Kick-off memo: table-mounted arm trainer

We build specialist therapy equipment and sell it through dealers. They ask for a powered trainer that a therapist can carry between rooms, fix to an ordinary table and use on a seated patient recovering movement. It has one powered joint. The first kit works the shoulder: it takes the straight arm from hanging down to straight overhead. Kits for other joints will follow, so users must change the arm attachment without tools, and must not be able to fit it the wrong way round.

We expect 200 a year. This is a premium product: safety and feel come before cost.

Targets:
- Mass under 10.5 kg, without the power supply.
- Table tops 10 to 55 mm thick, not drilled; no more than 120 mm of width and 80 mm of depth taken on top.
- Joint axis settable from 150 to 380 mm above the table, and tiltable to suit the patient, all by hand.
- A 5 kg limb with its centre of mass 300 mm from the joint; 25 Nm continuous, 45 Nm peak, up to 90 degrees a second.
- Each tilt setting holds 90 Nm. Limb supports hold 200 N along the arm.
- Elbow support 220 to 390 mm from the joint axis, hand support 470 to 570 mm.
- The machine measures the torque between itself and the patient.
- Patient and therapist can each stop it. The arm must not fall after a stop or a power cut, and a helper must then be able to lower it.
- Mechanical limits settable to each patient's range, in steps of 20 degrees or finer.
- Finger gaps to ISO 13854 (25 mm) between the swinging arm and the drive.
- Supply: our external 24 V, 200 W medical unit.
- Indoor use, wiped with disinfectant between patients. Dealers service it with hand tools.

# The design

**What the arm does to the table**

1. *Load cases.* The limb asks 5 kg × 9.81 × 0.3 m = 14.7 Nm. The attachment adds about 6 Nm (estimate), so holding takes 21 of the 25 Nm. The stand's worst case is peak torque with the elbow support at 220 mm: 45 / 0.22 = 205 N. Overhead, with the axis 380 mm up, that is 45 + 205 × 0.38 = 123 Nm at the table.

2. *Clamp, not ballast.* The foot bears on the table up to 29 mm either side of the clamp screw, so 123 Nm needs 4.2 kN. Ballast on the same foot would have to weigh 430 kg. An M12 screw on a needle thrust bearing gives it by hand: 50 N on each end of a 130 mm tommy bar is 6.5 Nm, and 6.5 Nm / 1.22 mm is 5.3 kN. With post and cuff both at the ends of their travel the clamp needs 5.0 kN, which a 120 mm bar would miss by 0.1 kN. The 0.3 kN to spare rests on a guessed friction and is to be measured. The 56 mm pad spreads 5.3 kN to 2.4 MPa. The jaw then sees 5.3 kN × 39 mm / 3,640 mm³ = 57 MPa at its front bolts and the leg about 20 MPa. With the table's push at the foot's front edge, the foot sees 5.3 kN × 68 mm / 1,930 mm³ = 187 MPa at its front bolts; 6061-T6 yields at 240, but fatigue at the threaded holes is still to be worked out. About the leg's back edge that push acts at 101 mm and the bolts hold at 33 and 10 mm, so each front bolt takes 5.3 × 101 / 72 = 7.4 kN; M6 of class 8.8 is good for 11.6 kN.

3. *One steel post.* A tube ground to 31.55 mm, with a 26.75 mm bore, has a section modulus of 1,490 mm³ and sees 83 MPa. It stands in a slit leg; two bolts through leg and post draw the slit shut.

**Bringing the axis to the shoulder**

4. *Three hand-set joints.* A collar gives height and swivel, a cross arm gives roll, and a journal parallel to the powered axis gives pitch. Flat friction faces of 20 mm mean radius would need 90 / (0.16 × 0.020) = 28 kN on the stud. Slit clamps on 32 mm journals multiply the stud's pull: 4.2 Nm at a wing knob draws about 6 kN, which should hold 90 Nm (estimate, to be tested). Each knob turns on a needle thrust bearing and in a steel thread bush. Nothing else would catch the collar when its knob is loose, so a slit clamp ring with its own 32 mm knob stands under it on the post, set by hand at the lowest height wanted before the collar is loosened. 1.5 Nm draws 1.25 kN in its M6 screw, and 1.25 × 2π × 0.16 is 1.3 kN along the post: a 230 mm fall of drive and limb, 12 kg and 27 J, should end within about 24 mm (estimate, to be tested).

5. *Teeth where the drive reacts.* The pitch pivot lies 214 mm from the powered axis, so it sees up to 45 + 205 × 0.214 = 89 Nm, in either direction. It therefore also has 60 teeth. They give 6 degree steps; the therapist loosens the knob, pushes the drive 9 mm toward the post, turns it and pulls it back.

6. *The drive comes off for carrying.* A keyhole stud and a lock lever, 109 mm apart, hold it under a 7075 rail. The worst moment there, 68 Nm, is 0.6 kN at each.

**A drive that holds, feels and lets go**

7. *Motor and gear.* A 100:1 strain wave set, rated at 28 Nm with 57 Nm repeated peak, sits coaxially with a frameless motor. At 68 % efficiency, 25 Nm takes 0.37 Nm of the motor's 0.42; 45 Nm takes 0.66 of its 1.1, at 9.5 A. A 50:1 set would ask 0.74 and 1.32 Nm, more than the motor has. Full speed is 1,500 rpm. Peak torque at full speed is 45 × 1.57 / 0.68 = 104 W at the motor.

8. *Output bearing.* One 50 × 66 × 8 crossed roller bearing carries the limb's overhang. An 80 mm one would break through the cover's flat top, 38 mm above the axis.

9. *Torque measured after the gear.* Motor current would include gear friction. Instead a steel disc with four spokes, each 5 × 3.5 mm, joins gear and output. At 45 Nm a spoke carries 45 / (4 × 0.017) = 660 N, or 57 MPa of peak shear, read by shear gauges. Four 3 mm dowels pass the torque on, at 92 MPa for 57 Nm.

10. *No falling arm.* A spring-applied 0.5 Nm brake on the motor shaft holds 50 Nm at the arm. A sprung rod through the cover releases it by hand.

11. *Limits for each patient.* A pin in the chassis runs in a groove of the output lever, covered except above the cover's flat top. Two pegs, screwed into any of 15 holes at 15 degree steps, shorten the groove. The pin slides between polyurethane buffers and opens a switch that takes the torque off. If that fails, a steady 45 Nm at 40.5 mm is 1.1 kN, and a 360 N/mm buffer gives about 3 of its 6 mm.

12. *Two ways to stop.* A latching button sits on the drive's tail for the therapist; the patient holds a switch. The patient's loop carries a known resistance, so a press, a break or a short drops the stop rail.

**An arm that plugs on**

13. *Tongue and socket.* The lever's 25 × 10 mm tongue has one keyed corner, and the arm's spring catch drops into it. The socket starts 85 mm from the axis, 25.5 mm beyond the drive's 59.5 mm nose.

14. *Hollow bar.* A 25.4 × 12.7 × 2 mm box section weighs about 220 g over 624 mm; solid, it would be 540 g and cost the joint 1.2 Nm more. Peak torque gives at most 45 / 0.766 cm³ = 59 MPa.

15. *Sliding supports.* Cuff and hand support ride on clamped carriages, with acetal saddles to lengthen the guides. Holding 200 N between two faces at a friction of 0.15 needs 670 N from the M6 lever.

16. *No wire on the bar.* One 6 mm cable serves the drive. Only the gauges' flat lead crosses the moving joint; it runs through the hollow shaft and winds as a clock spring in a cup.

**Making 200 a year**

- Foot, clamp leg, jaw, clamp ring, bracket, chassis and carriages: 6061, milled or turned, all but the chassis anodised. Collar, clamp ring, link, pitch journal, bar, socket, carriages and output lever are hard anodised. Clamps are bored and tapped before slitting.
- Rail, mount beam, bearing ring and output lever: 7075.
- Torque disc, output flange, stop pin and pegs: 42CrMo4.
- Post: sawn, drilled, ground and zinc plated.
- Covers: moulded PC-ABS with 1 degree of draft. The tools are heavy for this volume; we accept that for closed, wipeable shells.
- Cuff shell and hand hood: laser-cut aluminium, rolled and powder coated.
- Coil cup and bar cap: printed PA12.
- Bought: motor, gear set, bearings, brake, encoders, servo drive, knobs, levers, catch, switches and connectors.

**Assembly and service**

1. Stand leg and post on the jaw, draw the leg shut, slide the foot down the post, then fit the leg bolts.
2. Slide the clamp ring onto the post, add collar and link, then the hanger with its journal; a cap secures each pivot as it goes on.
3. Build the motor with its brake, and the output group with its bearing, on the bench.
4. Fit stop pin, output group, gear ring and motor to the chassis, then read head, mount beam and boards.
5. Close the far cover, plug in its button, then close the near cover.
6. Add release rod, lever and pegs, hook the drive on and plug on the arm.

For service, take the drive off its rail and remove its lever and release rod; six screws then open it.

**Check against the brief**

- Mass: budget 8.2 kg; the pieces add up to about 9.7 kg with the patient's switch. Over budget but under 10.5 kg; to be weighed.
- Table: met, 8 to 63 mm thick; 108 × 60 mm taken. The foot must stand at a corner, so that the arm can hang beside the table.
- Axis height: met, 67 to 427 mm with the collar fully on the post. Roll and pitch give the tilt.
- Swing: met with the drive 3 degrees nose down, from exactly overhead to 6 degrees past hanging; other pitch settings shift the range.
- Torque and speed: 25 Nm and 90 degrees a second met on ratings; heating to be tested. 45 Nm isn't shown: it takes 9.5 of the servo drive's 10 A, and with a gear efficiency under 64 % needs a bigger one.
- Tilt hold: to be tested. Pitch has teeth, sheared at about 23 MPa by 90 Nm; roll relies on friction, 36 kN × 0.16 × 16 mm = 92 Nm on guessed values, and needs teeth too if the test falls short.
- Supports hold 200 N: to be tested.
- Support positions: met, measured at the carriages, 193 to 443 and 419 to 640 mm, though never closer together than 105 mm: with the elbow support at 390 mm, the hand support starts at 495 mm. The band round the fingers lies some 135 mm further out; the buyer must say which point is meant.
- Torque measurement: provided; accuracy to be tested.
- Stops, brake and hand release: provided; to be tested.
- Patient limits: met, 15 degrees; at 45 Nm the buffers let the arm about 4 degrees past them.
- Finger gap: met at socket and bar, just over 25 mm. The lever's root passes 1.5 mm from the cover and misses the target. Its hub is therefore a full round of 126 mm, 3.5 mm beyond the nose all round, which turns with the lever, so that no edge sweeps across the cover; with a 96 mm hub the tongue's edges would cross the nose's outer 11.5 mm. The pegs stay within reach on its back. The nip at the cover's rounded edge is to be tested. The miss stays open: the buyer must be asked whether the closed hub will do. The stop groove lies up to 8 mm open above the cover's flat top, where its end could draw a fingertip in; the cover needs a lip there.
- Tool-free, one-way attachment: met.
- Supply: 104 W at the motor leaves 96 W for losses and electronics; peak draw to be tested.
- Disinfectant: to be tested on the covers. The strap is fabric and the pads bare foam, which wiping doesn't clean; the pads need sealed skins, and the strap, which closes on its own loop pile, must give way to a coated one with a buckle.
- Hand-tool service: met for covers and boards; the bonded motor and output bearing are changed as groups.
- Cost: not costed.

Weak spots: when the collar's knob is loose, only the clamp ring ends a fall of drive and limb, and only if it has been set first; on the way down to it the therapist must still hold them. A catch that needs no setting must be added before release. If the limit switch fails at speed, the gear may see 68 Nm, above its repeated peak but under the 95 Nm that it bears in a crash (estimate, to be tested).

design.py (build123d, millimetres) builds the pieces and their assembly, and ends with product, the parts list, where each made piece names the folder of its shop programs. Its other words: bodies: what moves as one, the first standing still; joins: how the copies of a body hold; joints: a tree, each at 0 in the pose drawn; after: joints that move first; holds_by: the pair that keeps a setting, or hand, or load; couples: gears, screws, belts and cables; followers: pushed along until they touch; springs: their two ends; cables: drawn only; order: each copy with the way it comes from, and how far; show: about six seconds of the product at work; stands: false if it is held, hung or bolted down; mounted: what a wall, door or bench holds; comes_out: pulls right out; bends: pressed aside as the other moves; edge: stands at a table's edge; in_place: wound, tied or threaded where it sits; carries: the load of its use; yearly: how many are made in a year; spec: the ratings, loads, sizes and flows of such a product; drives: what moves each axis; tools: tool points with their payload; unit: two parts of one bought reducer or screw. Part 1 of 3:

FILE: design.py
"""Table-clamped joint trainer: post, three-knob bracket, one powered axis, and a plug-on bar with cuff and hand support."""
import functools
import math

from build123d import *


# ---------------------------------------------------------------- standard threads and holes
PITCH = {2: 0.4, 3: 0.5, 4: 0.7, 5: 0.8, 6: 1.0, 8: 1.25, 12: 1.75}
CORE = {2: 1.6, 3: 2.5, 4: 3.3, 5: 4.2, 6: 5.0, 8: 6.8, 12: 10.2}
CLEAR = {2: 2.4, 3: 3.4, 4: 4.5, 5: 5.5, 6: 6.6, 8: 8.5}
COUNTERBORE = {3: 6.0, 5: 9.0, 6: 11.0}
COUNTERSINK = {3: 6.72, 4: 8.96, 5: 11.2}  # ISO 10642 heads
lead_in = 0.5
running = 0.05  # comes off every pilot
coated = 0.12  # the play between hard anodised faces that slide; their coats take half of it
tight = 0.02  # the reamer is so much under size for a pressed pin, and over for its mate
pinch = 0.15  # a bearing's retainer stands so far off its seat, and so bears on the ring

# ---------------------------------------------------------------- table clamp and post; z from the table's top
table_thickness, table_range = 25, (63, 8)
rubber = 1.5
foot_back, foot_front, table_edge, foot_thickness = -22, 80, 20, 16
leg_width, foot_width, leg_corner, foot_corner = 80, 108, 8, 14
leg_height, jaw_thickness, jaw_nose = 78, 19, 18
leg_bolts = [(x, y) for x in (-12, 11) for y in (-29, 29)]
bolt_sink = 6.5
cross_bolt_heights, cross_bolt_y = (14, 46), 26  # above the jaw, and under the head
clamp_x, clamp_thread, clamp_relief, clamp_head, clamp_head_d = 50, 73, 4, 16, 20
swivel_d, swivel_height, swivel_floor, swivel_pin, swivel_hub, swivel_rim, swivel_skirt, swivel_recess = 56, 12, 8.75, 6, 24, 2.5, 1.5, 8.5
swivel_bearing_d, swivel_bearing = 19, 5.75  # AXK 0619, 15 kN at rest; its thick washer turns with the screw's shoulder, so nothing rubs under load
tommy_d, tommy_length = 8, 130
post_tube, post_wall, post_length, post_bore, post_cap = 31.75, 2.5, 710, 31.6, 3
post_d, post_inside = post_bore - running, post_tube - 2 * post_wall  # ground
post_lead, post_taper = 0.35, 2  # at both ends
rest_at, rest_height, rest_half, rest_end, rest_stud, rest_grip, rest_screw = 186, 34, 22, 34, 21.5, 32, 40  # the clamp ring under the collar, drawn below the collar's lowest place
jaw_top = rubber - leg_height
table_height = table_thickness + rubber + swivel_height + clamp_thread + clamp_relief + clamp_head  # above the clamp screw's head, the lowest point

# ---------------------------------------------------------------- bracket
collar_height, collar_size, collar_end, collar_corner, collar_stud = 452, 44.45, 36, 10, 23
cone_start, cone_end, cone_d, shoulder_d = -20, -66, 63, 38
link_offset, link_width, link_depth, link_drop = 97, 39, 48, 67
link_end, link_corner, link_chamfer, link_stud, slit = 37, 9, 2.5, 23, 2
# On its needle thrust bearing and in a greased steel bush, 4.2 Nm at a knob draws 6 kN; the slit clamp wraps its journal with six times that, and at a friction of 0.16 holds 90 Nm
journal_d, end_float = 32, 0.2
bush_thread, bush_from, bush_to = 12, 4.5, 19.5  # the knobs' thread bushes, from the middle of the slit
tooth_module, tooth_count, tooth_angle, tooth_length, tooth_play, tooth_relief, pitch_shift = 0.5, 60, 20, 8, 0.15, 28, 9
cap_d, cap_thickness = 38, 6.5
knob_span, knob_height, knob_hub, knob_tip, knob_sink, knob_cap, knob_thread = 84, 40, 24, 8.5, 8.5, 13, 45
thrust_bearing, thrust_seat, spot_face = 4, 21.5, 2.5  # AXK 0821 between its two washers
knob_angles = {"post": -46, "roll": 70, "pitch": 90}
drive_plane, drive_tilt = 84, 3  # the covers' seam from the post; nose down
pitch_x, pitch_y = -187, 105  # the lower pivot, from the powered axis
hanger_radius, hanger_flat, hanger_thickness, hanger_corner, hanger_chamfer, neck_width, neck_round = 45, 34, 20, 12, 1.5, 30, 3.3
hanger_circle, hanger_pilot, hanger_dowel = 32, 16, 17
rail_back, rail_front, rail_width, rail_bottom, rail_top, rail_ramp = -223, -19, 42, 38.5, 48, 12
shoe_back, shoe_high, shoe_low, shoe_step, shoe_slant = -205, 16, 11, -166, 3
shoe_front, toe_screw = -105, -114  # behind the post
shoe_screws = [(x, z, h) for x, h in ((-190, shoe_high), (-139, shoe_low), (toe_screw, shoe_low)) for z in (-15.5, 15.5)]
lock_x, lock_tail, lock_reach = -51, 16, 42  # too short to touch the output lever's hub
stud_x, stud_slide, stud_d, stud_head, stud_floor, stud_play = -160, 14, 8, 14, 4.5, 0.15  # keyhole catch

# ---------------------------------------------------------------- drive unit: z along the powered axis, from the seam toward the post
nose_radius, cover_top, tail_top, tail_bottom, tail_depth = 59.5, 38, -229, -213, 50
nose_face, body_face, tail_face, far_face = 45, 33, 29, -43
ramp_front, ramp_back, taper_start = -25, -62, -160
belly_round, edge_round, badge_d, badge_proud = 20, 3.2, 41, 1.2
wall, draft, far_round, lip, badge_hole, output_hole = 2.2, 1, 8, 2, 34, 57
cover_screws = [(45.5, 18.5), (0, -49), (-98, -44), (-98, 14), (-198, -30), (-198, 27)]
cover_spacer, boss_d, well_d, well_wall, root_round = 30, 6.8, 6.6, 1.3, 0.6
inlet_y, inlet_x, plug_length = 21, -216.5, 50
inlet_sheet, inlet_bend, inlet_hole, inlet_flat, inlet_notch_d, inlet_screws = 3.04, 3.2, 12.3, 5.5, 17, [(-199, 5.5), (-199, 14.5)]  # for an M12 socket
button_y, button_depth, button_hole, button_length, button_notch = -13, 24, 16.27, 19, (-190, -20, 0)  # the stop button, on the far cover's tail
flat_top = 34.6  # every round piece inside ends here, under the cover
chassis_near, chassis_plate, chassis_web, chassis_far = -10.5, -22.5, -15.5, -37.5
chassis_radius, chassis_back, chassis_heel, barrel_radius = 54, -205, -43, 42.5
chassis_pockets = [(-192.5, -104, -39.5), (-92, -68, -44)]  # from, to, bottom
cable_hole, cable_hole_d = (-98, -15), 9
bolt_angles, ring_angles = [50 - 56 * k for k in range(6)], (135, 45, 0, -45, -90, -135)  # clear of the flat top, and the ring's of the stop pin
motor_circle, ring_circle = 81, 76
gear_d, gear_near, gear_far, gear_circle, gear_notch = 70, -8.5, -14.5, 62, 32  # strain wave set, size 20
cup_d, cup_end, cup_boss, cup_circle, cup_pilot, cup_room = 51.2, -22.5, 2, 23, 16, 56
bearing_d, bearing_bore, bearing_near, bearing_far = 66, 50, -27, -35  # crossed roller bearing RA5008
ring_far, seal_d, seal_bore, seal_width = -40.3, 62, 55, 4
flange_face, flange_circle, flange_sink, lever_circle, lever_pilot = -44.5, 44, 3.5, 29, 16
flange_dowel, flange_dowel_length = 3, 12  # four of them carry 57 Nm at 92 MPa of shear, without the screws' friction
disc_split, hub_face, hub_radius, rim_radius, spoke_width = -31, -27.5, 14.5, 19.5, 5  # torque disc
stator_d, stator_bore, stator_far, stator_near, stack_far, stack_near = 60, 38, -1.5, 18, 2.5, 14
rotor_d, rotor_bore, rotor_far, rotor_near = 37, 24, 2, 15
housing_radius, housing_flange, housing_near, seat_near, seat_circle = 37.5, 44, 19, 23.5, 68
front_bearing, rear_bearing, motor_seal = -3.5, 17, -8  # 6801, and a seal 12 x 19 x 3
shaft_far, shaft_near, shaft_bore, shaft_end_d, shaft_flat, set_screw_z = -19, 32, 7, 11, 5, -16.8
brake_d, brake_bore, brake_near, brake_circle, brake_sink = 56, 26, 34.5, 49, 3.3
brake_hub_d, brake_hub_flats, brake_hub_near, brake_hub_screw, ring_screws = 22, 17, 30.5, 27, [(0, -8.25), (0, 8.25)]
release_x, release_z, release_boss, release_top, release_swing, boot_hole = 14, 31, 33, 54, 3, 11  # the brake's hand release
bush_bore, bush_d, bush_length, preload_washer = 6, 8, 4, 0.5
tube_d, tube_wall, tube_end_d, tube_pitch, tube_shoulder, tube_tip = 6.35, 1.65, 5, 0.5, 32.6, 41.5
encoder_face, encoder_gap, encoder_tracks, head_spacer, head_holes, spacer_stud = 36.5, 0.4, (8, 14), 14, [(32.5, -10), (32.5, 10)], 6
coil_d, coil_floor, coil_wall, coil_top = 28, 1.4, 1, 44.2  # the cup in which the gauges' lead winds
gauge_size = (4, 3.6, 0.2)
beam_back, beam_front, beam_bottom, beam_top, beam_pad, beam_sink = -174, -40, 20, 34.8, (22, 30, 5), 5.5
beam_screws, beam_dowels, beam_y = (-146, -120, -92, -66), (-133, -79), 27.3
servo_at, servo_size, servo_pitch = (-70, -14), (44, 55, 16), (37, 48)
shunt_at, shunt_pitch = (-132, -12), (19.8, 18.3)
board_at, board_size, board_pitch, board_spacer, board_thickness = (-148, -13.5), (88, 60), (79, 43), 6, 1.6
board_sockets = {"supply": (-28, 24), "patient": (-38, 8), "servo": (37, 9), "brake": (13, 13), "stop": (-37.5, -2), "torque off": (38.5, -2.5), "shunt": (28, -2.5), "bus": (38.5, -12), "gauges": (28, -26), "limit": (14.5, -12.3)}
swing, overrun = (-3, 183), 2  # forward from overhead; with the drive's tilt it is 180 degrees of flexion to 6 of extension
# The stop pin slides between two buffers of 360 N/mm, and within 1 mm opens a switch that takes the torque off. Met at 90 degrees a second, it gives 2 to 4 mm and holds the reducer
# to 35 Nm (55 if it already drives a limb with 45), under its peak of 57; should the switch fail and the motor push on with 45 Nm, the reducer meets 68 Nm, under the 95 that it bears in a crash
stop_radius, stop_angle, stop_pin, stop_groove, stop_give = 40.5, 180, 8, 6, 6
stop_wall, stop_back, stop_floor, stop_block, stop_play, stop_corner = -35.8, -55.5, -20, 22, 0.2, 3.3  # the stop pin's room in the chassis, and the length of its block
rod_d, rod_length, rod_play, rod_x, rod_z = 6, 80, 0.03, -45.5, -29.5
buffer_d, buffer_bore, buffer_length, buffer_squeeze = 16, 6.5, 20, 0.5
limit_size, limit_front, limit_pitch, plunger_d, plunger_travel, dimple_d, dimple_angle = (8, 18.5, 5.3), -56, 13, 2, 2, 5, 120
peg_step, peg_touch, peg_nose, peg_head, peg_height = 15, 10, 6, 14, 4  # degrees from hole to hole, and from peg to pin where they meet
gear_ratio = 100

# ---------------------------------------------------------------- lever and attachment: y along the bar, from the powered axis
lever_hub, ridge_width, ridge_height = 126, 14, 6  # the round hub reaches beyond the drive's nose, so that no edge of the lever sweeps across the cover
lever_width, lever_thickness, lever_length, lever_sink, tongue_lead = 25, 10, 124, 5.3, 4
tongue_chamfer, tongue_key, key_play = 2.5, 2, 0.2  # the keyed corner lets the attachment on one way round only
cover_from, socket_to, socket_width, socket_near, socket_cover = 78.5, 129, 38, -30, 3.04
socket_from = 85  # socket and bar begin further out than the cover, and so keep a finger's 25 mm (ISO 13854) from the drive
bar_width, bar_depth, bar_wall, bar_from, bar_to, bar_back = 25.4, 12.7, 2, socket_from, 709, -39.5
bar_cap, bar_cap_screw, slide_play = 4, 7, 0.15
catch_y, catch_pin, catch_lift, catch_collar = 93, 5, 4.5, 11.5
bar_screws, socket_screws = (104.5, 117.5), [(x, y) for x in (-15.8, 15.8) for y in (92, 122)]
cuff_at, hand_at = 314, 548
carriage_length, carriage_width, carriage_flange, carriage_height, carriage_boss = 82, 60, 5, 18, 23
jaw_width, waist_width, waist_length, window_width, bridge_length = 41, 34, 14, 19, 30
carriage_screws = [(x, y) for x in (-25.3, 25.3) for y in (-27, 27)]
thrust_d, thrust_height = 12, 2.28
saddle_width, saddle_length, saddle_below, saddle_above, saddle_screw = 38, 21, -53.5, 59, 16
plate_thickness, plate_pocket, tail_width, cuff_wing, cuff_thickness = 10, 5, 41, 45, 9.53
shell_screws = [(38, y) for y in (-30, -10, 10, 30)]
hood_screws = [(0, -36), (0, 36), (44, 108)]
cuff_drop, shell_sheet, shell_width, pad_sheet, pad_width, flap_sheet, flap_width, strap_sheet, strap_width = -2, 3.42, 82, 8, 112, 4, 84, 1.5, 50
cuff_radius, cuff_heel, window_from, window_to, shell_end = 45, 35, 14, 48, 62
cuff_centre = (56, shell_sheet + cuff_radius)
# The hood is aluminium: 200 N on its curl is 125 MPa in its neck, about half the yield
hood_sheet, lining_sheet, lining_inset, hood_roll, hood_radius, hood_heel, hood_end = 4.76, 3, 2.5, 81, 44.5, -14, 38
hood_rows = [(0, 116, 157), (30, 110, 160), (60, 106, 153), (90, 116, 151), (120, 127, 156), (150, 132, 164), (180, 133, 168)]  # angle, lower and upper edge

# Strips bent from sheet, along their middle: start, heading, then lengths and (radius, turn to the left)
shell_path = ((-3 - shell_sheet / 2, cuff_centre[1] + 8), -90, [18, (cuff_heel + shell_sheet / 2, 90), 24, (cuff_radius + shell_sheet / 2, shell_end)])
pad_path = ((44, cuff_centre[1] + 41), 180, [2, (41, 90), 10, (31, 90), 24, (41, 180), 10])
flap_path = ((cuff_centre[0], cuff_centre[1] + 47), 0, [(47, shell_end + 2 - 180)])
strap_start = shell_end + 30  # looped round the shell's end, and sewn to itself through its pad
# On an arm of 265 mm girth, 200 mm of tail come back through the shell's slot and lie on the strap's own loop pile; on one of 380 mm, 85 are left
strap_lap, strap_wrap = strap_sheet + 0.5, 115  # from layer to layer, and degrees that the tail runs down the far side
strap_path = ((cuff_centre[0] + 44.25 * math.sin(math.radians(strap_start)), cuff_centre[1] - 44.25 * math.cos(math.radians(strap_start))), 180 + strap_start,
              [(44.25, window_to - strap_start), 1.6, (2.75, 180), 1.6, (49.75, 180 - window_to), 11.25, (47, 90), 5.35, (2.75, -180), 5.35, (47 + strap_lap, -90), 16.75 - strap_lap, (49.75 + strap_lap, -strap_wrap)])

lever_back = flange_face - lever_thickness
bar_front = bar_back + bar_depth
slide_back = bar_back - slide_play
LOW = (Align.CENTER, Align.CENTER, Align.MIN)


# ================================================================ helpers
def polar(radius, angle):
    return radius * math.cos(math.radians(angle)), radius * math.sin(math.radians(angle))


def circle_of(diameter, angles):
    return [polar(diameter / 2, a) for a in angles]


def spread(count, first=0):
    return [first + 360 * k / count for k in range(count)]


def grid(centre, pitch):
    return [(centre[0] + i * pitch[0] / 2, centre[1] + j * pitch[1] / 2) for i in (-1, 1) for j in (-1, 1)]


def facing(point, way):
    """A place at point whose z looks along way."""
    return Plane(origin=point, z_dir=way).location


def on_top(points, z):
    return [Pos(x, y, z) for x, y in points]


def under(points, z):
    return [Pos(x, y, z) * Rot(180, 0, 0) for x, y in points]


def chamfered(profile):
    """The corners of a profile; a third number is a chamfer at that corner."""
    points = []
    for k, (r, z, *size) in enumerate(profile):
        if not size:
            points.append((r, z))
            continue
        for other in (profile[k - 1], profile[(k + 1) % len(profile)]):
            share = size[0] / math.dist((r, z), other[:2])
            points.append((r + (other[0] - r) * share, z + (other[1] - z) * share))
    return points


def half_section(profile):
    """The sketch from which a round piece is revolved: (radius, z) corners."""
    with BuildSketch(Plane.XZ) as section:
        with BuildLine():
            Polyline(*chamfered(profile), close=True)
        make_face()
    return section.sketch


def outline(corners, plane=Plane.XY):
    """A closed sketch; a third number is the radius of that corner."""
    with BuildSketch(plane) as shape:
        with BuildLine():
            Polyline(*[c[:2] for c in corners], close=True)
        make_face()
        for x, y, *radius in corners:
            if radius:
                fillet(shape.vertices().sort_by_distance((x, y, 0))[0], radius[0])
    return shape.sketch


def both_sides(corners):
    """The corners of one half, and their mirror image across x = 0."""
    return corners + [(-c[0], *c[1:]) for c in reversed(corners)]


def both_flanks(corners):
    """The corners of one half, and their mirror image across y = 0."""
    return corners + [(c[0], -c[1], *c[2:]) for c in reversed(corners)]


def slab(sketch, z0, z1, mode=Mode.ADD):
    extrude(sketch.moved(Pos(0, 0, z0)), z1 - z0, dir=(0, 0, 1), mode=mode)


def block(x0, x1, y0, y1, z0, z1, mode=Mode.ADD):
    with Locations(((x0 + x1) / 2, (y0 + y1) / 2, (z0 + z1) / 2)):
        Box(abs(x1 - x0), abs(y1 - y0), abs(z1 - z0), mode=mode)


def drill(places, diameter, depth):
    with Locations(*places):
        Cylinder(diameter / 2, depth, align=(Align.CENTER, Align.CENTER, Align.MAX), mode=Mode.SUBTRACT)


def sink(places, diameter, depth):
    """A 90 degree cone, diameter across at the face."""
    with Locations(*places):
        Cone(diameter / 2 - depth, diameter / 2, depth, align=(Align.CENTER, Align.CENTER, Align.MAX), mode=Mode.SUBTRACT)


def tap(places, size, depth):
    """A blind thread, with the core hole two pitches deeper."""
    drill(places, size, depth)
    drill(places, CORE[size], depth + 2 * PITCH[size])


def counterbore(places, size, sunk, depth):
    drill(places, CLEAR[size], depth)
    drill(places, COUNTERBORE[size], sunk)


def countersink(places, size, depth):
    drill(places, CLEAR[size], depth)
    sink(places, COUNTERSINK[size], (COUNTERSINK[size] - CLEAR[size]) / 2)


def bore(place, diameter, depth):
    """A through bore with a lead-in at both mouths."""
    drill([place], diameter, depth)
    sink([place, place * Pos(0, 0, -depth) * Rot(180, 0, 0)], diameter + 2 * lead_in, lead_in)


def flatten():
    block(-60, 60, flat_top, 70, -60, 60, Mode.SUBTRACT)


def turned(profile):
    with BuildPart() as piece:
        revolve(half_section(profile), Axis.Z)
    return piece.part


def sleeve(inside, outside, z0, z1, edge=0.3):
    return turned([(inside / 2, z0, edge), (outside / 2, z0, edge), (outside / 2, z1, edge), (inside / 2, z1, edge)])


def stations(path):
    """Point and heading at the start of a strip and after each of its steps."""
    point, heading, steps = path
    found = [(Vector(*point), heading)]
    for step in steps:
        point, heading = found[-1]
        if isinstance(step, tuple):
            radius, turn = step
            side = math.copysign(90, turn)
            found.append((point + Vector(*polar(radius, heading + side)) + Vector(*polar(radius, heading + turn - side)), heading + turn))
        else:
            found.append((point + Vector(*polar(step, heading)), heading))
    return found


def strip(path, thickness):
    """The edge view of a bent strip."""
    found = stations(path)
    with BuildSketch() as edge:
        with BuildLine():
            sides = [[p + Vector(*polar(way * thickness / 2, h + 90)) for p, h in found] for way in (1, -1)]
            for side in sides:
                for k, step in enumerate(path[2]):
                    if isinstance(step, tuple):
                        TangentArc(side[k], side[k + 1], tangent=polar(1, found[k][1]))
                    else:
                        Line(side[k], side[k + 1])
            Line(sides[0][0], sides[1][0])
            Line(sides[0][-1], sides[1][-1])
        make_face()
    return edge.sketch


# ================================================================ table clamp and post
def make_foot():
    with BuildPart() as foot:
        slab(outline(both_flanks([(foot_back, -leg_width / 2, leg_corner), (table_edge, -leg_width / 2), (foot_front, -foot_width / 2, foot_corner)])), 0, foot_thickness)
        fillet(foot.edges().group_by(Axis.Z)[-1], 2)
        bore(Pos(0, 0, foot_thickness), post_bore, foot_thickness)
        tap(under(leg_bolts, 0), 6, 11.2)
    return foot.part


def make_foot_pad():
    with BuildPart() as pad:
        slab(outline(both_flanks([(table_edge + 1, 1 - leg_width / 2, 3), (foot_front - 1, 1.5 - foot_width / 2, foot_corner)])), 0, rubber)
    return pad.part


def cross_bolts(y):
    return [facing((0, y, z), (0, y, 0)) for z in cross_bolt_heights]


def make_clamp_leg():
    """Slit toward the table; two bolts, which also pass through the post, draw it shut."""
    with BuildPart() as leg:
        slab(outline(both_flanks([(foot_back, -leg_width / 2, leg_corner), (table_edge, -leg_width / 2)])), 0, leg_height)
        bore(Pos(0, 0, leg_height), post_bore, leg_height)
        drill(on_top(leg_bolts, leg_height), CLEAR[6], leg_height)
        block(0, table_edge, -slit / 2, slit / 2, 0, leg_height, Mode.SUBTRACT)
        counterbore(cross_bolts(leg_width / 2), 6, leg_width / 2 - cross_bolt_y, leg_width / 2)
        drill(cross_bolts(-leg_width / 2), 6, leg_width / 2)
    return leg.part


def make_clamp_jaw():
    with BuildPart() as jaw:
        slab(outline(both_flanks([(foot_back, -leg_width / 2, leg_corner), (table_edge, -leg_width / 2), (clamp_x + jaw_nose, -jaw_nose, foot_corner)])), 0, jaw_thickness)
        counterbore(under(leg_bolts, 0), 6, bolt_sink, jaw_thickness)
        drill(on_top([(clamp_x, 0)], jaw_thickness), 12, jaw_thickness)
    return jaw.part


clamp_neck = -clamp_thread - clamp_relief
clamp_screw_profile = [(0, swivel_floor + end_float), ((swivel_pin - running) / 2, swivel_floor + end_float, 0.3), ((swivel_pin - running) / 2, 0), (6, 0, 1.2), (6, -clamp_thread), (4.7, -clamp_thread),
                       (4.7, clamp_neck), (clamp_head_d / 2, clamp_neck, 1), (clamp_head_d / 2, clamp_neck - clamp_head, 1), (0, clamp_neck - clamp_head)]


def make_clamp_screw():  # M12
    with BuildPart() as screw:
        revolve(half_section(clamp_screw_profile), Axis.Z)
        tap([Pos(0, 0, swivel_floor + end_float)], 4, 10)
        drill([facing((0, clamp_head_d / 2, clamp_neck - clamp_head / 2), (0, 1, 0))], tommy_d - tight, clamp_head_d)
    return screw.part


swivel_room = swivel_bearing_d + 0.5
swivel_profile = [(swivel_pin / 2 + 0.1, swivel_bearing), (swivel_room / 2, swivel_bearing), (swivel_room / 2, swivel_skirt), (swivel_hub / 2, swivel_skirt, 0.5), (swivel_hub / 2, swivel_skirt + 1.5),
                  (swivel_d / 2, swivel_height - swivel_rim), (swivel_d / 2, swivel_height, 0.5), (swivel_recess / 2, swivel_height), (swivel_recess / 2, swivel_floor), (swivel_pin / 2 + 0.1, swivel_floor)]


def make_swivel_pad():  # its skirt keeps dirt from the needles
    return turned(swivel_profile)


def make_swivel_rubber():
    with BuildPart() as ring:
        Cylinder(swivel_d / 2 - 1, rubber, align=LOW)
        drill([Pos(0, 0, rubber)], 12, rubber)
    return ring.part


post_outside = [(post_d / 2 - post_lead, 0), (post_d / 2, post_taper), (post_d / 2, post_length - post_taper), (post_d / 2 - post_lead, post_length)]


def make_post():
    with BuildPart() as post:
        revolve(half_section([(post_inside / 2, 0), *post_outside, (post_inside / 2, post_length)]), Axis.Z)
        drill(cross_bolts(post_d / 2), CLEAR[6], post_d)
    return post.part


def make_post_cap():
    inside = post_inside / 2
    with BuildPart() as cap:
        revolve(half_section([(0, post_cap), (post_d / 2 - 0.1, post_cap), (post_d / 2 - 0.1, 0), (inside + tight, 0), (inside + tight, -14, 1), (inside - 2.5, -14), (inside - 2.5, 0), (0, 0)]), Axis.Z)
        fillet(cap.edges().group_by(Axis.Z)[-1], 2)
    return cap.part


# ================================================================ bracket
journal_root = link_width / 2 - link_offset
journal_tip = journal_root - link_width - end_float
cross_arm_profile = [(0, collar_end), (cone_d / 2, collar_end), (cone_d / 2, cone_start), (shoulder_d / 2, cone_end), (shoulder_d / 2, journal_root, 0.5),
                     ((journal_d - coated) / 2, journal_root), ((journal_d - coated) / 2, journal_tip, 0.8), (0, journal_tip)]


def knob_holes(middle, half):
    """The stud's clearance hole on the knob's side of a slit, and the bush's thread on the other; middle looks toward the knob."""
    drill([middle * Pos(0, 0, half)], CLEAR[8], 2 * half)
    tap([middle * Pos(0, 0, -half) * Rot(180, 0, 0)], bush_thread, half - bush_from)


def serration(root, tip, play, first=0):
    """The corners of the pitch pivot's teeth, each thicker by play than half the pitch."""
    def half(radius):
        return math.degrees((math.pi * tooth_module / 4 + play / 2 - (radius - tooth_radius) * math.tan(math.radians(tooth_angle))) / tooth_radius)
    return [polar(r, angle + side * half(r)) for angle in spread(tooth_count, first) for r, side in ((root, -1), (tip, -1), (tip, 1), (root, 1))]


tooth_radius = tooth_module * tooth_count / 2
tooth_bore, tooth_tip, tooth_foot = tooth_radius - tooth_module, tooth_radius + tooth_module, 1.25 * tooth_module
link_teeth = serration(tooth_bore - 0.1, tooth_radius + tooth_foot, 0, drive_tilt)
roll_knob, pitch_knob = facing((0, 0, link_stud), (0, -1, 0)), facing((0, 0, -link_drop - link_stud), (1, 0, 0))
post_knob = facing((collar_stud, 0, 0), (0, -1, 0))


def make_post_collar():
    """Slit collar on the post; its cross arm ends in the roll journal."""
    half = collar_size / 2
    with BuildPart() as collar:
        extrude(outline(both_flanks([(journal_tip, -half), (collar_end, -half, collar_corner)]), Plane.XZ), half, both=True)
        add(turned(cross_arm_profile).rotate(Axis.Y, 90), mode=Mode.INTERSECT)
        bore(Pos(0, 0, half), post_bore, collar_size)
        block(0, collar_end, -slit / 2, slit / 2, -half, half, Mode.SUBTRACT)
        knob_holes(post_knob, half)
        tap([facing((journal_tip, 0, 0), (-1, 0, 0))], 5, 12)
    return collar.part


def make_clamp_ring():
    """Set by hand under the collar, it ends a fall when the collar's knob is loose."""
    half = rest_height / 2
    with BuildPart() as ring:
        slab(outline(both_flanks([(-rest_half, -rest_half, 15), (rest_end, -rest_half, 4)])), -half, half)
        bore(Pos(0, 0, half), post_bore, rest_height)
        block(0, rest_end, -slit / 2, slit / 2, -half, half, Mode.SUBTRACT)
        drill([facing((rest_stud, rest_half, 0), (0, 1, 0))], CLEAR[6], rest_half)
        drill([facing((rest_stud, -rest_half, 0), (0, -1, 0))], 6, rest_half)
    return ring.part


def make_ring_knob():
    """Star grip on an M6 stud; its seat at z = 0."""
    with BuildPart() as knob:
        revolve(half_section([(0, -rest_screw), (3, -rest_screw, 0.6), (3, 0), (7, 0), (7, 8), (rest_grip / 2, 8, 1), (rest_grip / 2, 21, 2), (0, 21)]), Axis.Z)
        drill(on_top(circle_of(rest_grip + 8, spread(6)), 21), 14, 15)
    return knob.part


def make_drop_link(broached=True):
    """Two slit clamps at right angles: roll above, pitch below."""
    x, y, bottom = link_width / 2, link_depth / 2, -link_drop - link_end
    with BuildPart() as link:
        extrude(outline(both_sides([(x, link_end), (x, bottom, link_corner)]), Plane.XZ), y, both=True)
        chamfer([e for e in link.edges() if abs(abs(e.center().Y) - y) < 0.01 and e.center().Z < link_end - 1], link_chamfer)
        extrude(outline(both_sides([(y + 1, link_end, link_corner), (y + 1, bottom - 1)]), Plane.YZ), x, both=True, mode=Mode.INTERSECT)
        bore(facing((x, 0, 0), (1, 0, 0)), journal_d, link_width)
        mouth, cap_side = facing((0, y, -link_drop), (0, 1, 0)), facing((0, -y, -link_drop), (0, -1, 0))
        drill([mouth], journal_d, link_depth - tooth_length)
        sink([mouth], journal_d + 2 * lead_in, lead_in)
        drill([cap_side], 2 * tooth_bore, tooth_length)
        sink([cap_side], journal_d, journal_d / 2 - tooth_bore)
        if broached:
            extrude(outline(link_teeth, Plane.XZ.offset(y)).moved(Pos(0, 0, -link_drop)), tooth_length, dir=(0, 1, 0), mode=Mode.SUBTRACT)
        block(-x, x, -slit / 2, slit / 2, 0, link_end, Mode.SUBTRACT)
        block(-slit / 2, slit / 2, -y, y, bottom, -link_drop, Mode.SUBTRACT)
        for knob, half in ((roll_knob, y), (pitch_knob, x)):
            drill([knob * Pos(0, 0, half)], thrust_seat, spot_face)
            knob_holes(knob, half)
    return link.part


def make_thread_bush():
    with BuildPart() as bush:
        add(sleeve(8, bush_thread, -bush_to, -bush_from, 0.6))
        block(-0.75, 0.75, -bush_thread, bush_thread, -bush_to, 1.2 - bush_to, Mode.SUBTRACT)
    return bush.part


journal_cap_profile = [(CLEAR[5] / 2, 0), (cap_d / 2, 0, 0.4), (cap_d / 2, cap_thickness, 2), (COUNTERSINK[5] / 2, cap_thickness), (CLEAR[5] / 2, cap_thickness - (COUNTERSINK[5] - CLEAR[5]) / 2)]


def make_journal_cap():
    return turned(journal_cap_profile)


def make_wing_screw():
    tip, hub = knob_span / 2, knob_hub / 2
    with BuildPart() as wings:
        slab(outline(both_flanks([(-tip, -knob_tip / 2 + 0.4, 3.8), (0, 1 - hub, 20), (tip, -knob_tip / 2 + 0.4, 3.8)])), 13, knob_height)
        extrude(outline(both_sides([(hub, knob_height, 40), (tip + 2, knob_height - 2), (tip + 2, knob_height - 11), (hub - 4, knob_height - 21)]), Plane.XZ), hub, both=True, mode=Mode.INTERSECT)
        fillet([e for e in wings.edges() if e.center().Z > knob_height - 2.5 and not (abs(e.center().Y) < 0.01 and abs(e.center().X) < tip - 2)], 1.5)
    with BuildPart() as knob:
        revolve(half_section([(0, -knob_thread), (4, -knob_thread, 0.8), (4, 0), (hub, 0, 1), (hub, 18), (hub - 2.5, knob_height - 2), (0, knob_height - 2)]), Axis.Z)
        add(wings.part)
        drill([Pos(0, 0, knob_height)], knob_cap, knob_sink)
    return knob.part


def make_knob_cap():
    return turned([(0, knob_height - knob_sink), (knob_cap / 2, knob_height - knob_sink), (knob_cap / 2, knob_height - 0.5, 0.7), (0, knob_height - 0.5)])


link_face = drive_plane - hanger_thickness / 2 - link_depth / 2
pitch_shoulder, pitch_tip = link_face - pitch_shift, link_face + link_depth + end_float
teeth_from = pitch_tip - tooth_length
relief_from = teeth_from - pitch_shift - 0.5
pitch_journal_profile = [(0, -4), ((hanger_pilot - running) / 2, -4, 0.5), ((hanger_pilot - running) / 2, 0), (30, 0, 0.5), (30, 10, 2), (23, 10), (23, 22, 2), (shoulder_d / 2, 22), (shoulder_d / 2, pitch_shoulder, 0.5),
                         ((journal_d - coated) / 2, pitch_shoulder), ((journal_d - coated) / 2, relief_from, lead_in), (tooth_relief / 2, relief_from), (tooth_relief / 2, teeth_from), (tooth_tip, teeth_from),
                         (tooth_tip, pitch_tip, 1.2), (0, pitch_tip)]
hanger_bolts = circle_of(hanger_circle, spread(4, 45))


def make_pitch_journal():
    with BuildPart() as journal:
        revolve(half_section(pitch_journal_profile), Axis.Z)
        with BuildSketch(Plane.XY.offset(teeth_from)):
            Circle(journal_d)
            add(outline(serration(tooth_radius - tooth_foot, tooth_tip + 0.1, -tooth_play)), mode=Mode.SUBTRACT)
        extrude(amount=tooth_length, mode=Mode.SUBTRACT)
        tap([Pos(0, 0, pitch_tip)], 5, 12)
        tap(under(hanger_bolts, 0), 6, 14)
        drill(under([(0, hanger_dowel)], 0), 5 - tight, 9)
        drill(under([(0, hanger_dowel)], 0), 4.8, 9.6)
    return journal.part


shoe_sole = rail_top - pitch_y
shoe_heads = [facing((x - pitch_x, shoe_sole + height, z), (0, 1, 0)) for x, z, height in shoe_screws]


def make_hanger():
    """Plate, neck and the shoe on the rail, in one piece."""
    half, neck, instep = hanger_thickness / 2, neck_width / 2, shoe_sole + shoe_high
    shoe = [(shoe_back, 0), (shoe_front, 0), (shoe_front - shoe_slant, shoe_low), (shoe_step + 16, shoe_low, 10), (shoe_step, shoe_high), (shoe_back + shoe_slant, shoe_high)]
    with BuildPart() as arch:
        with BuildSketch(Plane.XY.offset(-half)):
            with Locations((0, -hanger_radius)):
                SlotCenterToCenter(2 * hanger_radius, 2 * hanger_radius, rotation=90)
        extrude(amount=hanger_thickness)
        chamfer(arch.faces().sort_by(Axis.Z)[0].edges() + arch.faces().sort_by(Axis.Z)[-1].edges(), hanger_chamfer)
    with BuildPart() as hanger:
        slab(outline([(hanger_radius, hanger_radius), (-hanger_radius, hanger_radius), (-hanger_radius, -hanger_flat, hanger_corner), (-neck, -hanger_flat, neck_round), (-neck, instep - 1),
                      (shoe_step - pitch_x, instep - 1), (shoe_step - pitch_x, instep), (neck, instep, neck_round), (neck, -hanger_flat, neck_round), (hanger_radius, -hanger_flat, hanger_corner)]), -half, half)
        add(arch.part, mode=Mode.INTERSECT)
        slab(outline([(x - pitch_x, shoe_sole + y, *radius) for x, y, *radius in shoe]), -rail_width / 2, rail_width / 2)
        bore(Pos(0, 0, half), hanger_pilot, hanger_thickness)
        counterbore(under(hanger_bolts, -half), 6, bolt_sink, hanger_thickness)
        drill(on_top([(0, hanger_dowel)], half), 5 + tight, hanger_thickness)
        drill(shoe_heads, CLEAR[6], shoe_high)
    return hanger.part


rail_thickness = rail_top - rail_bottom


def make_rail():
    """z up from its underside; the keyhole takes the drive's stud."""
    with BuildPart() as rail:
        slab(outline(both_flanks([(rail_back, -rail_width / 2, 3), (rail_front, -rail_width / 2)])), 0, rail_thickness)
        extrude(outline([(rail_front - rail_ramp, rail_thickness), (rail_front, 2), (rail_front, rail_thickness)], Plane.XZ), rail_width, both=True, mode=Mode.SUBTRACT)
        for width, floor in ((stud_d + 0.2, 0), (stud_head + 0.6, stud_floor)):
            with BuildSketch(Plane.XY.offset(floor)):
                with Locations((stud_x + stud_slide / 2, 0)):
                    SlotCenterToCenter(stud_slide, width)
            extrude(amount=rail_thickness, mode=Mode.SUBTRACT)
        drill(on_top([(stud_x + stud_slide, 0)], rail_thickness), stud_head + 0.6, rail_thickness)
        drill(on_top([(lock_x, 0)], rail_thickness), CLEAR[8], rail_thickness)
        drill(on_top([s[:2] for s in shoe_screws], rail_thickness), 6, rail_thickness)
    return rail.part


stud_top = rail_thickness - 0.5
hook_stud_profile = [(0, -11), (3, -11, 0.7), (3, -2), (2.3, -2), (2.3, 0), (stud_d / 2, 0), (stud_d / 2, stud_floor + stud_play), (stud_head / 2, stud_floor + stud_play, 0.5), (stud_head / 2, stud_top, 0.5), (0, stud_top)]


def make_hook_stud():  # M6, set with threadlocker
    with BuildPart() as stud:
        revolve(half_section(hook_stud_profile), Axis.Z)
        block(-0.8, 0.8, -stud_head, stud_head, stud_top - 1.5, stud_top, Mode.SUBTRACT)
    return stud.part


def make_lock_lever():
    """Its handle is indexed to lie along the rail; at any angle it is clear of the swing."""
    with BuildPart() as lever:
        slab(outline(both_flanks([(-lock_tail, -8, 7.5), (lock_reach, -5, 4.5)])), 5, 9.5)
        fillet(lever.edges().group_by(Axis.Z)[0] + lever.edges().group_by(Axis.Z)[-1], 1.5)
        revolve(half_section([(0, -22), (4, -22, 0.7), (4, 0), (9, 0), (9, 2), (6.5, 6), (0, 6)]), Axis.Z)
    return lever.part


# ================================================================ covers
def tangent_point(radius, x, y):
    """Where a line from (x, y), behind the axis, touches the underside of a circle about it."""
    return polar(radius, math.degrees(math.atan2(y, x) + math.acos(radius / math.hypot(x, y))))


def side_view(radius, top, back_top, back_bottom, bottom):
    """Flat top, round nose, rising belly and slanted tail."""
    belly, brow = tangent_point(radius, back_bottom, bottom), (math.sqrt(radius**2 - top**2), top)
    with BuildSketch() as view:
        with BuildLine():
            Polyline(brow, (back_top, top), (back_bottom, bottom), belly)
            ThreePointArc(belly, (radius, 0), brow)
        make_face()
    return view.sketch


@functools.cache
def cover_body(side, inset):
    """The solid under the near (1) or far (-1) cover's skin, inset from the outside."""
    view = side_view(nose_radius - inset, cover_top - inset, tail_top + 1.2 * inset, tail_bottom + 0.85 * inset, inset - tail_depth)
    with BuildPart() as body:
        extrude(view, (nose_face if side > 0 else -far_face) - inset, dir=(0, 0, side), taper=draft)
        if side > 0:
            plan = [(tail_top - 2, tail_face - inset), (taper_start, body_face - inset, 100), (ramp_back + 0.16 * inset, body_face - inset, 15 + inset), (ramp_front + 0.16 * inset, nose_face - inset, 30 - inset),
                    (0, nose_face - inset), (0, nose_face + 5), (tail_top - 2, nose_face + 5)]
            extrude(outline(plan, Plane.XZ), 2 * nose_radius, both=True, mode=Mode.SUBTRACT)
        top, tail = body.faces().sort_by(Axis.Y)[-1], body.faces().sort_by(Axis.X)[0]
        flanks = [f for f in body.faces() if abs(f.normal_at().Z) < 0.1 and f not in (top, tail)]
        belly = [e for f in flanks for e in f.edges() if min(side * v.Z for v in e.vertices()) > 1]
        fillet(belly, (belly_round if side > 0 else far_round) - inset)
        top, tail = body.faces().sort_by(Axis.Y)[-1], body.faces().sort_by(Axis.X)[0]
        fillet([e for f in (top, tail) for e in f.edges() if side * e.center().Z > 0.1], edge_round - inset)
    return body.part


def seam_band(inner, outer):
    """The ring between two insets of the seam, for the lip and its rebate."""
    with BuildSketch() as band:
        add(cover_body(-1, outer).faces().sort_by(Axis.Z)[-1])
        add(cover_body(-1, inner).faces().sort_by(Axis.Z)[-1], mode=Mode.SUBTRACT)
    return band.sketch


def seam_notches():
    """Half of each lies in either cover: the two mount pads and the socket."""
    with BuildPart() as notches:
        half, deep = beam_pad[0] / 2 + 0.5, beam_pad[1] / 2 + 0.5
        notch = [(half, -deep, beam_pad[2]), (half + 0.4, 0), (half, deep, beam_pad[2])]
        for x in (lock_x, stud_x):
            extrude(outline(both_sides(notch), Plane.XZ.offset(5 - cover_top)).moved(Pos(x, 0, 0)), 10, dir=(0, 1, 0))
        with Locations(facing((inlet_x + 2, inlet_y, 0), (-1, 0, 0))):
            Cylinder(inlet_notch_d / 2, 20, align=LOW)
    return notches.part


boss_tip = chassis_near + cover_spacer


def boss_roots(cover, radius, height):
    """The edges where the bosses meet the skin."""
    def on_boss(point):
        return abs(point.Z) > height and any(0 < math.dist((point.X, point.Y), p) - radius < 0.3 for p in cover_screws)
    return [e for e in cover.edges() if all(on_boss(e.position_at(t)) for t in (0, 0.3, 0.7, 1))]


tail_slant = math.atan2(tail_bottom - tail_top, cover_top + tail_depth)
button_place = Pos(tail_top + (cover_top - button_y) * math.tan(tail_slant), button_y) * Rot(0, 0, math.degrees(tail_slant)) * Rot(0, -90 - draft, 0) * Pos(-button_depth, 0, 0)
boot_place = Pos(release_x, cover_top, 0) * Rot(draft - 90, 0, 0) * Pos(0, -release_z, 0)


def make_near_cover(drilled=True):
    with BuildPart() as bosses:
        with Locations(*on_top(cover_screws, boss_tip)):
            Cone(boss_d / 2, boss_d / 2 + 0.27, 30, align=LOW)
        add(cover_body(1, wall / 2), mode=Mode.INTERSECT)
    with BuildPart() as core_pins:
        with Locations(*on_top(cover_screws, boss_tip)):
            Cone(1.95, 1.7, 30, align=LOW)
        add(cover_body(1, wall), mode=Mode.INTERSECT)
    with BuildPart() as cover:
        add(cover_body(1, 0))
        add(cover_body(1, wall), mode=Mode.SUBTRACT)
        slab(seam_band(wall, wall / 2 + 0.15), -lip, 0)
        add(seam_notches(), mode=Mode.SUBTRACT)
        add(bosses.part)
        add(core_pins.part, mode=Mode.SUBTRACT)
        drill(under(cover_screws, boss_tip), 4, 5.5)
        drill([Pos(0, 0, nose_face)], badge_hole, wall + 1)
        fillet(boss_roots(cover, boss_d / 2, boss_tip + 1), root_round)
        if drilled:
            drill([boot_place * Pos(0, 0, 1)], boot_hole, wall + 2)
    return cover.part


def far_wells(d=well_d, floor=chassis_plate - wall):
    with BuildPart() as wells:
        with Locations(*under(cover_screws, floor)):
            Cone(d / 2, d / 2 + 0.25, 25, align=LOW)
    return wells.part


stop_at = polar(stop_radius, stop_angle)


def make_far_cover(drilled=True):
    with BuildPart() as bosses:
        add(far_wells(well_d + 2 * well_wall, chassis_plate))
        add(cover_body(-1, wall / 2), mode=Mode.INTERSECT)
    with BuildPart() as cover:
        add(cover_body(-1, 0))
        add(cover_body(-1, wall), mode=Mode.SUBTRACT)
        slab(seam_band(wall + 0.5, wall / 2 - 0.05), -lip - 0.3, 0, Mode.SUBTRACT)
        add(seam_notches(), mode=Mode.SUBTRACT)
        add(bosses.part)
        add(far_wells(), mode=Mode.SUBTRACT)
        drill(on_top(cover_screws, chassis_plate), CLEAR[3], wall + 1)
        drill(under([(0, 0)], far_face), output_hole, wall + 1)
        with BuildSketch(Plane.XY.offset(far_face)):
            with Locations(stop_at):
                SlotCenterToCenter(2 * stop_give + 3, stop_pin + 1, rotation=90)
        extrude(amount=wall + 1, mode=Mode.SUBTRACT)
        fillet(boss_roots(cover, well_d / 2 + well_wall, 5 - chassis_plate), root_round)
        if drilled:
            drill([button_place * Pos(0, 0, 1)], button_hole, wall + 2)
    return cover.part


badge_profile = [(0, badge_proud + 0.6), (badge_d / 2 - 8, badge_proud + 0.6), (badge_d / 2, badge_proud, 0.5), (badge_d / 2, 0), (badge_hole / 2 - 0.1, 0), (badge_hole / 2 - 0.1, -wall, 0.4), (badge_hole / 2 - 2, -wall), (badge_hole / 2 - 2, 0), (0, 0)]


def make_axis_cap():
    """Marks the axis that the therapist lines up with the joint."""
    return turned(badge_profile)


# ================================================================ powered axis: made pieces
gear_bolts = circle_of(gear_circle, spread(12, 15))
cup_bolts = circle_of(cup_circle, spread(12, 15))  # the cup's hub is drilled to order
flange_bolts = circle_of(flange_circle, spread(8, 22.5))
lever_bolts = circle_of(lever_circle, spread(4, 45))
flange_dowels = circle_of(flange_circle, spread(4, 45))
lever_dowel = (0, lever_circle / 2)
motor_bolts, ring_bolts = circle_of(motor_circle, bolt_angles), circle_of(ring_circle, ring_angles)
seat_bolts, brake_bolts = circle_of(seat_circle, spread(4, 45)), circle_of(brake_circle, spread(3, 30))
servo_bolts, board_bolts, shunt_bolts = grid(servo_at, servo_pitch), grid(board_at, board_pitch), grid(shunt_at, shunt_pitch)[::3]
stop_y, buffer_reach = flat_top - rod_length / 2, stop_block / 2 + buffer_length - buffer_squeeze  # the middle of the rod, and from there to either ear
rod_ends = [facing((rod_x, stop_y + way * rod_length / 2, rod_z), (0, way, 0)) for way in (1, -1)]
limit_x, limit_z = limit_front - limit_size[0] / 2, chassis_plate - limit_size[2] / 2
limit_bolts = [(limit_x, stop_y + way * limit_pitch / 2) for way in (1, -1)]


def gear_window(z0, z1):
    """The circular spline stands out through the flat top."""
    block(-gear_notch / 2, gear_notch / 2, gear_circle / 2 - 2, flat_top + 1, z0, z1, Mode.SUBTRACT)


def make_chassis():
    with BuildPart() as chassis:
        slab(side_view(chassis_radius, flat_top, chassis_back, chassis_back, chassis_heel), chassis_plate, chassis_near)
        with BuildSketch(Plane.XY.offset(chassis_far)):
            Circle(barrel_radius)
            with Locations(((stop_back + stop_wall) / 2, stop_y)):
                RectangleRounded(stop_wall - stop_back, rod_length, 2)
            make_hull()
        extrude(amount=chassis_plate - chassis_far)
        flatten()
        for back, floor in ((stop_back - 2 * stop_corner, chassis_plate), (stop_back, stop_floor)):  # the stop pin's room leaves two ears for its rod
            room = outline(both_flanks([(back, -buffer_reach, stop_corner), (stop_wall, -buffer_reach, stop_corner)]))
            slab(room.moved(Pos(0, stop_y)), chassis_far, floor, Mode.SUBTRACT)
        for end, fit in zip(rod_ends, (tight, -tight)):
            drill([end], rod_d + fit, rod_length / 2)
        for x0, x1, y0 in chassis_pockets:
            slab(outline([(x0, y0, 7), (x1, y0, 7), (x1, beam_bottom, 7), (x0, beam_bottom, 7)]), chassis_plate, chassis_web, Mode.SUBTRACT)
        end, low, high = button_notch
        slab(outline([(chassis_back - 1, low), (end, low, 7), (end, high, 7), (chassis_back - 1, high)]), chassis_plate, chassis_near, Mode.SUBTRACT)
        revolve(half_section([(0, chassis_near), (gear_d / 2 + lead_in, chassis_near), (gear_d / 2, chassis_near - lead_in), (gear_d / 2, gear_far), (cup_room / 2, gear_far), (cup_room / 2, bearing_near + 1), (30, bearing_near + 1),
                              (30, bearing_near), (bearing_d / 2, bearing_near), (bearing_d / 2, chassis_far + 0.3), (bearing_d / 2 + 0.3, chassis_far), (0, chassis_far)]), Axis.Z, mode=Mode.SUBTRACT)
        gear_window(gear_far, chassis_near)
        tap(on_top(gear_bolts, gear_far), 3, 7)
        tap(on_top(motor_bolts, chassis_near), 3, 7)
        tap(under(ring_bolts, chassis_far), 3, 7)
        tap(on_top(servo_bolts[2:], chassis_near), 3, 7)
        through = chassis_near - chassis_plate
        drill(on_top(servo_bolts[:2] + limit_bolts + board_bolts + shunt_bolts + inlet_screws, chassis_near), 3, through)
        drill(on_top(cover_screws, chassis_near), CLEAR[3], through)
        drill(on_top([(x, beam_y) for x in beam_screws], chassis_near), 5, through)
        drill(on_top([(x, beam_y) for x in beam_dowels], chassis_near), 4 - tight, through)
        drill(on_top([cable_hole], chassis_near), cable_hole_d, through)
        sink(on_top([cable_hole], chassis_near) + under([cable_hole], chassis_plate), cable_hole_d + 1.5, 0.75)
    return chassis.part


block_back, stop_tip = stop_back + 0.5, flange_face - stop_groove + 1
dimple_at, dimple_depth = (block_back, stop_y, limit_z), dimple_d / 2 / math.tan(math.radians(dimple_angle / 2))


def make_stop_pin():
    """The pin stands on a block, which slides, greased, on the rod; the room's floor keeps it from turning. The limit switch's plunger rests in a dimple of its back."""
    with BuildPart() as pin:
        block(block_back, stop_wall - stop_play, stop_y - stop_block / 2, stop_y + stop_block / 2, chassis_far, stop_floor - stop_play)
        with Locations(Pos(*stop_at, stop_tip)):
            Cylinder(stop_pin / 2, chassis_far - stop_tip, align=LOW)
        chamfer(pin.edges().group_by(Axis.Z)[0], lead_in)
        drill(rod_ends[:1], rod_d + rod_play, rod_length)
        with Locations(facing(dimple_at, (-1, 0, 0))):
            Cone(0, dimple_d / 2, dimple_depth, align=(Align.CENTER, Align.CENTER, Align.MAX), mode=Mode.SUBTRACT)
    return pin.part


def make_mount_beam():
    with BuildPart() as beam:
        block(beam_back, beam_front, beam_bottom, beam_top, chassis_near, -chassis_near)
        with BuildSketch(Plane.XZ.offset(-rail_bottom)):
            with Locations((stud_x, 0), (lock_x, 0)):
                RectangleRounded(*beam_pad)
        extrude(amount=rail_bottom - beam_top)
        pads = [facing((x, rail_bottom, 0), (0, 1, 0)) for x in (stud_x, lock_x)]
        drill(pads[:1], 6, rail_bottom - beam_bottom)
        drill(pads[1:], 8, rail_bottom - beam_bottom)
        counterbore(on_top([(x, beam_y) for x in beam_screws], -chassis_near), 5, beam_sink, -2 * chassis_near)
        drill(on_top([(x, beam_y) for x in beam_dowels], -chassis_near), 4 + tight, -2 * chassis_near)
    return beam.part


housing_wall, gear_lid, head_room = stator_far - 1, gear_near + 0.1, gear_near + 3.4
motor_housing_profile = [(8.5, front_bearing), (10.5, front_bearing), (10.5, front_bearing + 5, 0.3), (13, front_bearing + 5), (13, housing_wall), (stator_d / 2 - 1, housing_wall), (stator_d / 2 - 1, stack_far), (stator_d / 2, stack_far),
                         (stator_d / 2, housing_near - 2.2, 0.4), (stator_d / 2 + 1, housing_near - 2.2), (stator_d / 2 + 1, housing_near, 0.3), (housing_radius, housing_near, 0.5), (housing_radius, -4.5), (housing_flange, -4.5, 0.5),
                         (housing_flange, chassis_near, 0.5), (gear_d / 2, chassis_near, 0.4), (gear_d / 2, gear_lid), (9.5, gear_lid, 0.3), (9.5, motor_seal + 3), (8.5, motor_seal + 3)]
lead_slot = 6.5


def make_motor_housing():
    """Shuts the gear's grease room, on flange sealant; the spline's screw heads stand in a ring pocket."""
    with BuildPart() as housing:
        revolve(half_section(motor_housing_profile), Axis.Z)
        flatten()
        gear_window(chassis_near, gear_lid)
        with BuildSketch(Plane.XY.offset(gear_lid)):
            Circle(gear_d / 2 - 0.8)
            Circle(12.5, mode=Mode.SUBTRACT)
            with Locations((0, flat_top - 1.5)):
                Rectangle(gear_d, 5, align=(Align.CENTER, Align.MIN), mode=Mode.SUBTRACT)
        extrude(amount=head_room - gear_lid, mode=Mode.SUBTRACT)
        block(-housing_radius - 1, 1 - stator_d / 2, -lead_slot / 2, lead_slot / 2, stack_near - 2, housing_near, Mode.SUBTRACT)
        drill(on_top(motor_bolts, -4.5), CLEAR[3], 6)
        tap(on_top(seat_bolts, housing_near), 3, 7)
        drill(on_top(head_holes, housing_near), CLEAR[3], spacer_stud + 1 - (seat_near - housing_near))  # room for the spacers' studs
    return housing.part


brake_seat_profile = [(8.5, seat_near), (housing_radius, seat_near, 0.5), (housing_radius, housing_near, 0.3), (stator_d / 2 + 1 - running / 2, housing_near), (stator_d / 2 + 1 - running / 2, rear_bearing, 0.3), (stator_d / 2 - 1, rear_bearing),
                      (stator_d / 2 - 1, housing_near), (13, housing_near), (13, rear_bearing), (10.5, rear_bearing, 0.3), (10.5, rear_bearing + 5 + preload_washer), (8.5, rear_bearing + 5 + preload_washer)]


def make_brake_seat():
    with BuildPart() as seat:
        revolve(half_section(brake_seat_profile), Axis.Z)
        flatten()
        drill(on_top(seat_bolts, seat_near), CLEAR[3], seat_near - housing_near)
        drill(on_top(brake_bolts + head_holes, seat_near), 3, seat_near - housing_near)
    return seat.part


hub_seat = shaft_end_d - 0.03  # ground with the bearing seats
shaft_steps, bush_floor, bush_pilot = (gear_near - 0.5, rear_bearing + 4.7), shaft_near - bush_length - 0.5, 7.8

motor_shaft_profile = [(shaft_bore / 2, shaft_far), (shaft_end_d / 2, shaft_far, 0.4), (shaft_end_d / 2, shaft_steps[0]), (6, shaft_steps[0], 0.3), (6, front_bearing + 5), (7.25, front_bearing + 5), (7.25, rotor_far), (rotor_bore / 2 - 0.02, rotor_far, 0.4),
                       (rotor_bore / 2 - 0.02, rotor_near), (rotor_bore / 2 + 0.5, rotor_near), (rotor_bore / 2 + 0.5, rotor_near + 1.2), (7.25, rotor_near + 1.2), (7.25, rear_bearing), (6, rear_bearing), (6, shaft_steps[1], 0.3),
                       (hub_seat / 2, shaft_steps[1]), (hub_seat / 2, shaft_near, 0.4), ((bush_d - tight) / 2, shaft_near, 0.3),
                       ((bush_d - tight) / 2, bush_floor), (bush_pilot / 2, bush_floor), (bush_pilot / 2, bush_floor - 0.6), (shaft_bore / 2, bush_floor - 0.7)]


def make_motor_shaft():
    """Hollow; a flat at each end drives the wave generator and the brake hub."""
    with BuildPart() as shaft:
        revolve(half_section(motor_shaft_profile), Axis.Z)
        block(shaft_flat, 7, -7, 7, shaft_far, shaft_steps[0] - 0.5, Mode.SUBTRACT)
        block(shaft_flat, 7, -7, 7, shaft_steps[1] + 0.5, shaft_near, Mode.SUBTRACT)
    return shaft.part


brake_hub_far = rear_bearing + 5
brake_hub_profile = [(shaft_end_d / 2 + 0.015, brake_hub_far, 0.3), (7.2, brake_hub_far), (7.2, seat_near + 0.5), (brake_hub_d / 2, seat_near + 0.5, 0.3), (brake_hub_d / 2, brake_hub_near, 0.5), (shaft_end_d / 2 + 0.015, brake_hub_near)]


def make_brake_hub():
    """Stands on the rear bearing's inner ring; the brake disc slides on its flats, and the motor's encoder ring is screwed to its face."""
    with BuildPart() as hub:
        revolve(half_section(brake_hub_profile), Axis.Z)
        for way in (1, -1):
            block(way * brake_hub_flats / 2, way * brake_hub_d, -brake_hub_d, brake_hub_d, seat_near, brake_hub_near, Mode.SUBTRACT)
        drill([facing((brake_hub_flats / 2, 0, brake_hub_screw), (1, 0, 0))], 3, brake_hub_flats / 2)
        tap(on_top(ring_screws, brake_hub_near), 2, 5.2)
    return hub.part


disc_near = cup_end + 1.8
torque_disc_profile = [(tube_end_d / 2, disc_near), ((cup_pilot - running) / 2, disc_near, 0.3), ((cup_pilot - running) / 2, cup_end), (hub_radius, cup_end), (hub_radius, cup_end - 1.5), (27, cup_end - 1.5, 0.4), (27, bearing_near),
                       (bearing_bore / 2, bearing_near), (bearing_bore / 2, disc_split, 0.4), (rim_radius, disc_split), (rim_radius, hub_face), (tube_end_d / 2, hub_face)]


def make_torque_disc():
    """Four spokes between hub and rim carry the whole torque, and the gauges."""
    middle, width = (hub_radius + rim_radius) / 2, rim_radius - hub_radius - 0.6
    end = math.degrees(math.asin((spoke_width + width) / 2 / middle))
    with BuildPart() as disc:
        revolve(half_section(torque_disc_profile), Axis.Z)
        with BuildSketch(Plane.XY.offset(cup_end)):
            for angle in spread(4):
                SlotArc(Edge.make_circle(middle, start_angle=angle + end, end_angle=angle + 90 - end), width)
        extrude(amount=disc_split - cup_end, mode=Mode.SUBTRACT)
        drill(on_top(cup_bolts + flange_bolts, cup_end), 3, cup_end - disc_split)
        drill(on_top(flange_dowels, cup_end), flange_dowel + tight, cup_end - disc_split)
    return disc.part


output_flange_profile = [(0, bearing_far), (rim_radius - 0.5, bearing_far), (rim_radius - 0.5, disc_split), (bearing_bore / 2, disc_split, 0.4), (bearing_bore / 2, bearing_far), (seal_bore / 2, bearing_far), (seal_bore / 2, flange_face, 0.8),
                         ((lever_pilot - running) / 2, flange_face), ((lever_pilot - running) / 2, flange_face - 3, 0.5), (0, flange_face - 3)]


def make_output_flange():
    """Meets the torque disc's rim face to face under the screws, which so can't cone the disc; the bearing's inner ring lies between their shoulders, in retaining compound.
    Its through threads are shut with thread sealant."""
    with BuildPart() as flange:
        revolve(half_section(output_flange_profile), Axis.Z)
        counterbore(under(flange_bolts, flange_face), 3, flange_sink, disc_split - flange_face)
        drill(under(flange_dowels, flange_face), flange_dowel - tight, disc_split - flange_face)
        drill(under(lever_bolts, flange_face), 5, bearing_far - flange_face)
        drill(under([lever_dowel], flange_face), 4 - tight, bearing_far - flange_face)
    return flange.part


groove_z, groove_d = bearing_far - 1.2, bearing_d - 1.6
bearing_ring_profile = [(seal_d / 2, bearing_far), ((bearing_d - running) / 2, bearing_far), ((bearing_d - running) / 2, groove_z + 0.65), (groove_d / 2, groove_z + 0.65), (groove_d / 2, groove_z - 0.65), ((bearing_d - running) / 2, groove_z - 0.65),
                        ((bearing_d - running) / 2, chassis_far - pinch), (barrel_radius, chassis_far - pinch), (barrel_radius, ring_far, 0.4), (seal_d / 2, ring_far, 0.3)]


def make_bearing_ring():
    with BuildPart() as ring:
        revolve(half_section(bearing_ring_profile), Axis.Z)
        flatten()
        countersink(under(ring_bolts, ring_far), 3, chassis_far - ring_far)
        block(stop_back, stop_wall, -barrel_radius, barrel_radius, ring_far, chassis_far, Mode.SUBTRACT)  # the stop pin's way
    return ring.part


tube_bore, tube_journal = tube_d - 2 * tube_wall, shaft_near - bush_length - 1.5
encoder_tube_profile = [(tube_bore / 2, hub_face), ((tube_end_d + tight) / 2, hub_face, 0.3), ((tube_end_d + tight) / 2, disc_near), (tube_d / 2, disc_near), (tube_d / 2, tube_journal), ((bush_bore - running) / 2, tube_journal),
                        ((bush_bore - running) / 2, tube_shoulder, 0.1), (tube_end_d / 2, tube_shoulder), (tube_end_d / 2, tube_tip, 0.4), (tube_bore / 2, tube_tip)]


def make_encoder_tube():
    """Brings the output's angle and the gauges' lead through the motor; silicone seals its mouth round the lead.
    It is pressed to one shoulder in the torque disc, and a fine nut clamps the output's ring on the other."""
    return turned(encoder_tube_profile)


head_top = seat_near + head_spacer + board_thickness
coil_bottom = head_top + coil_floor
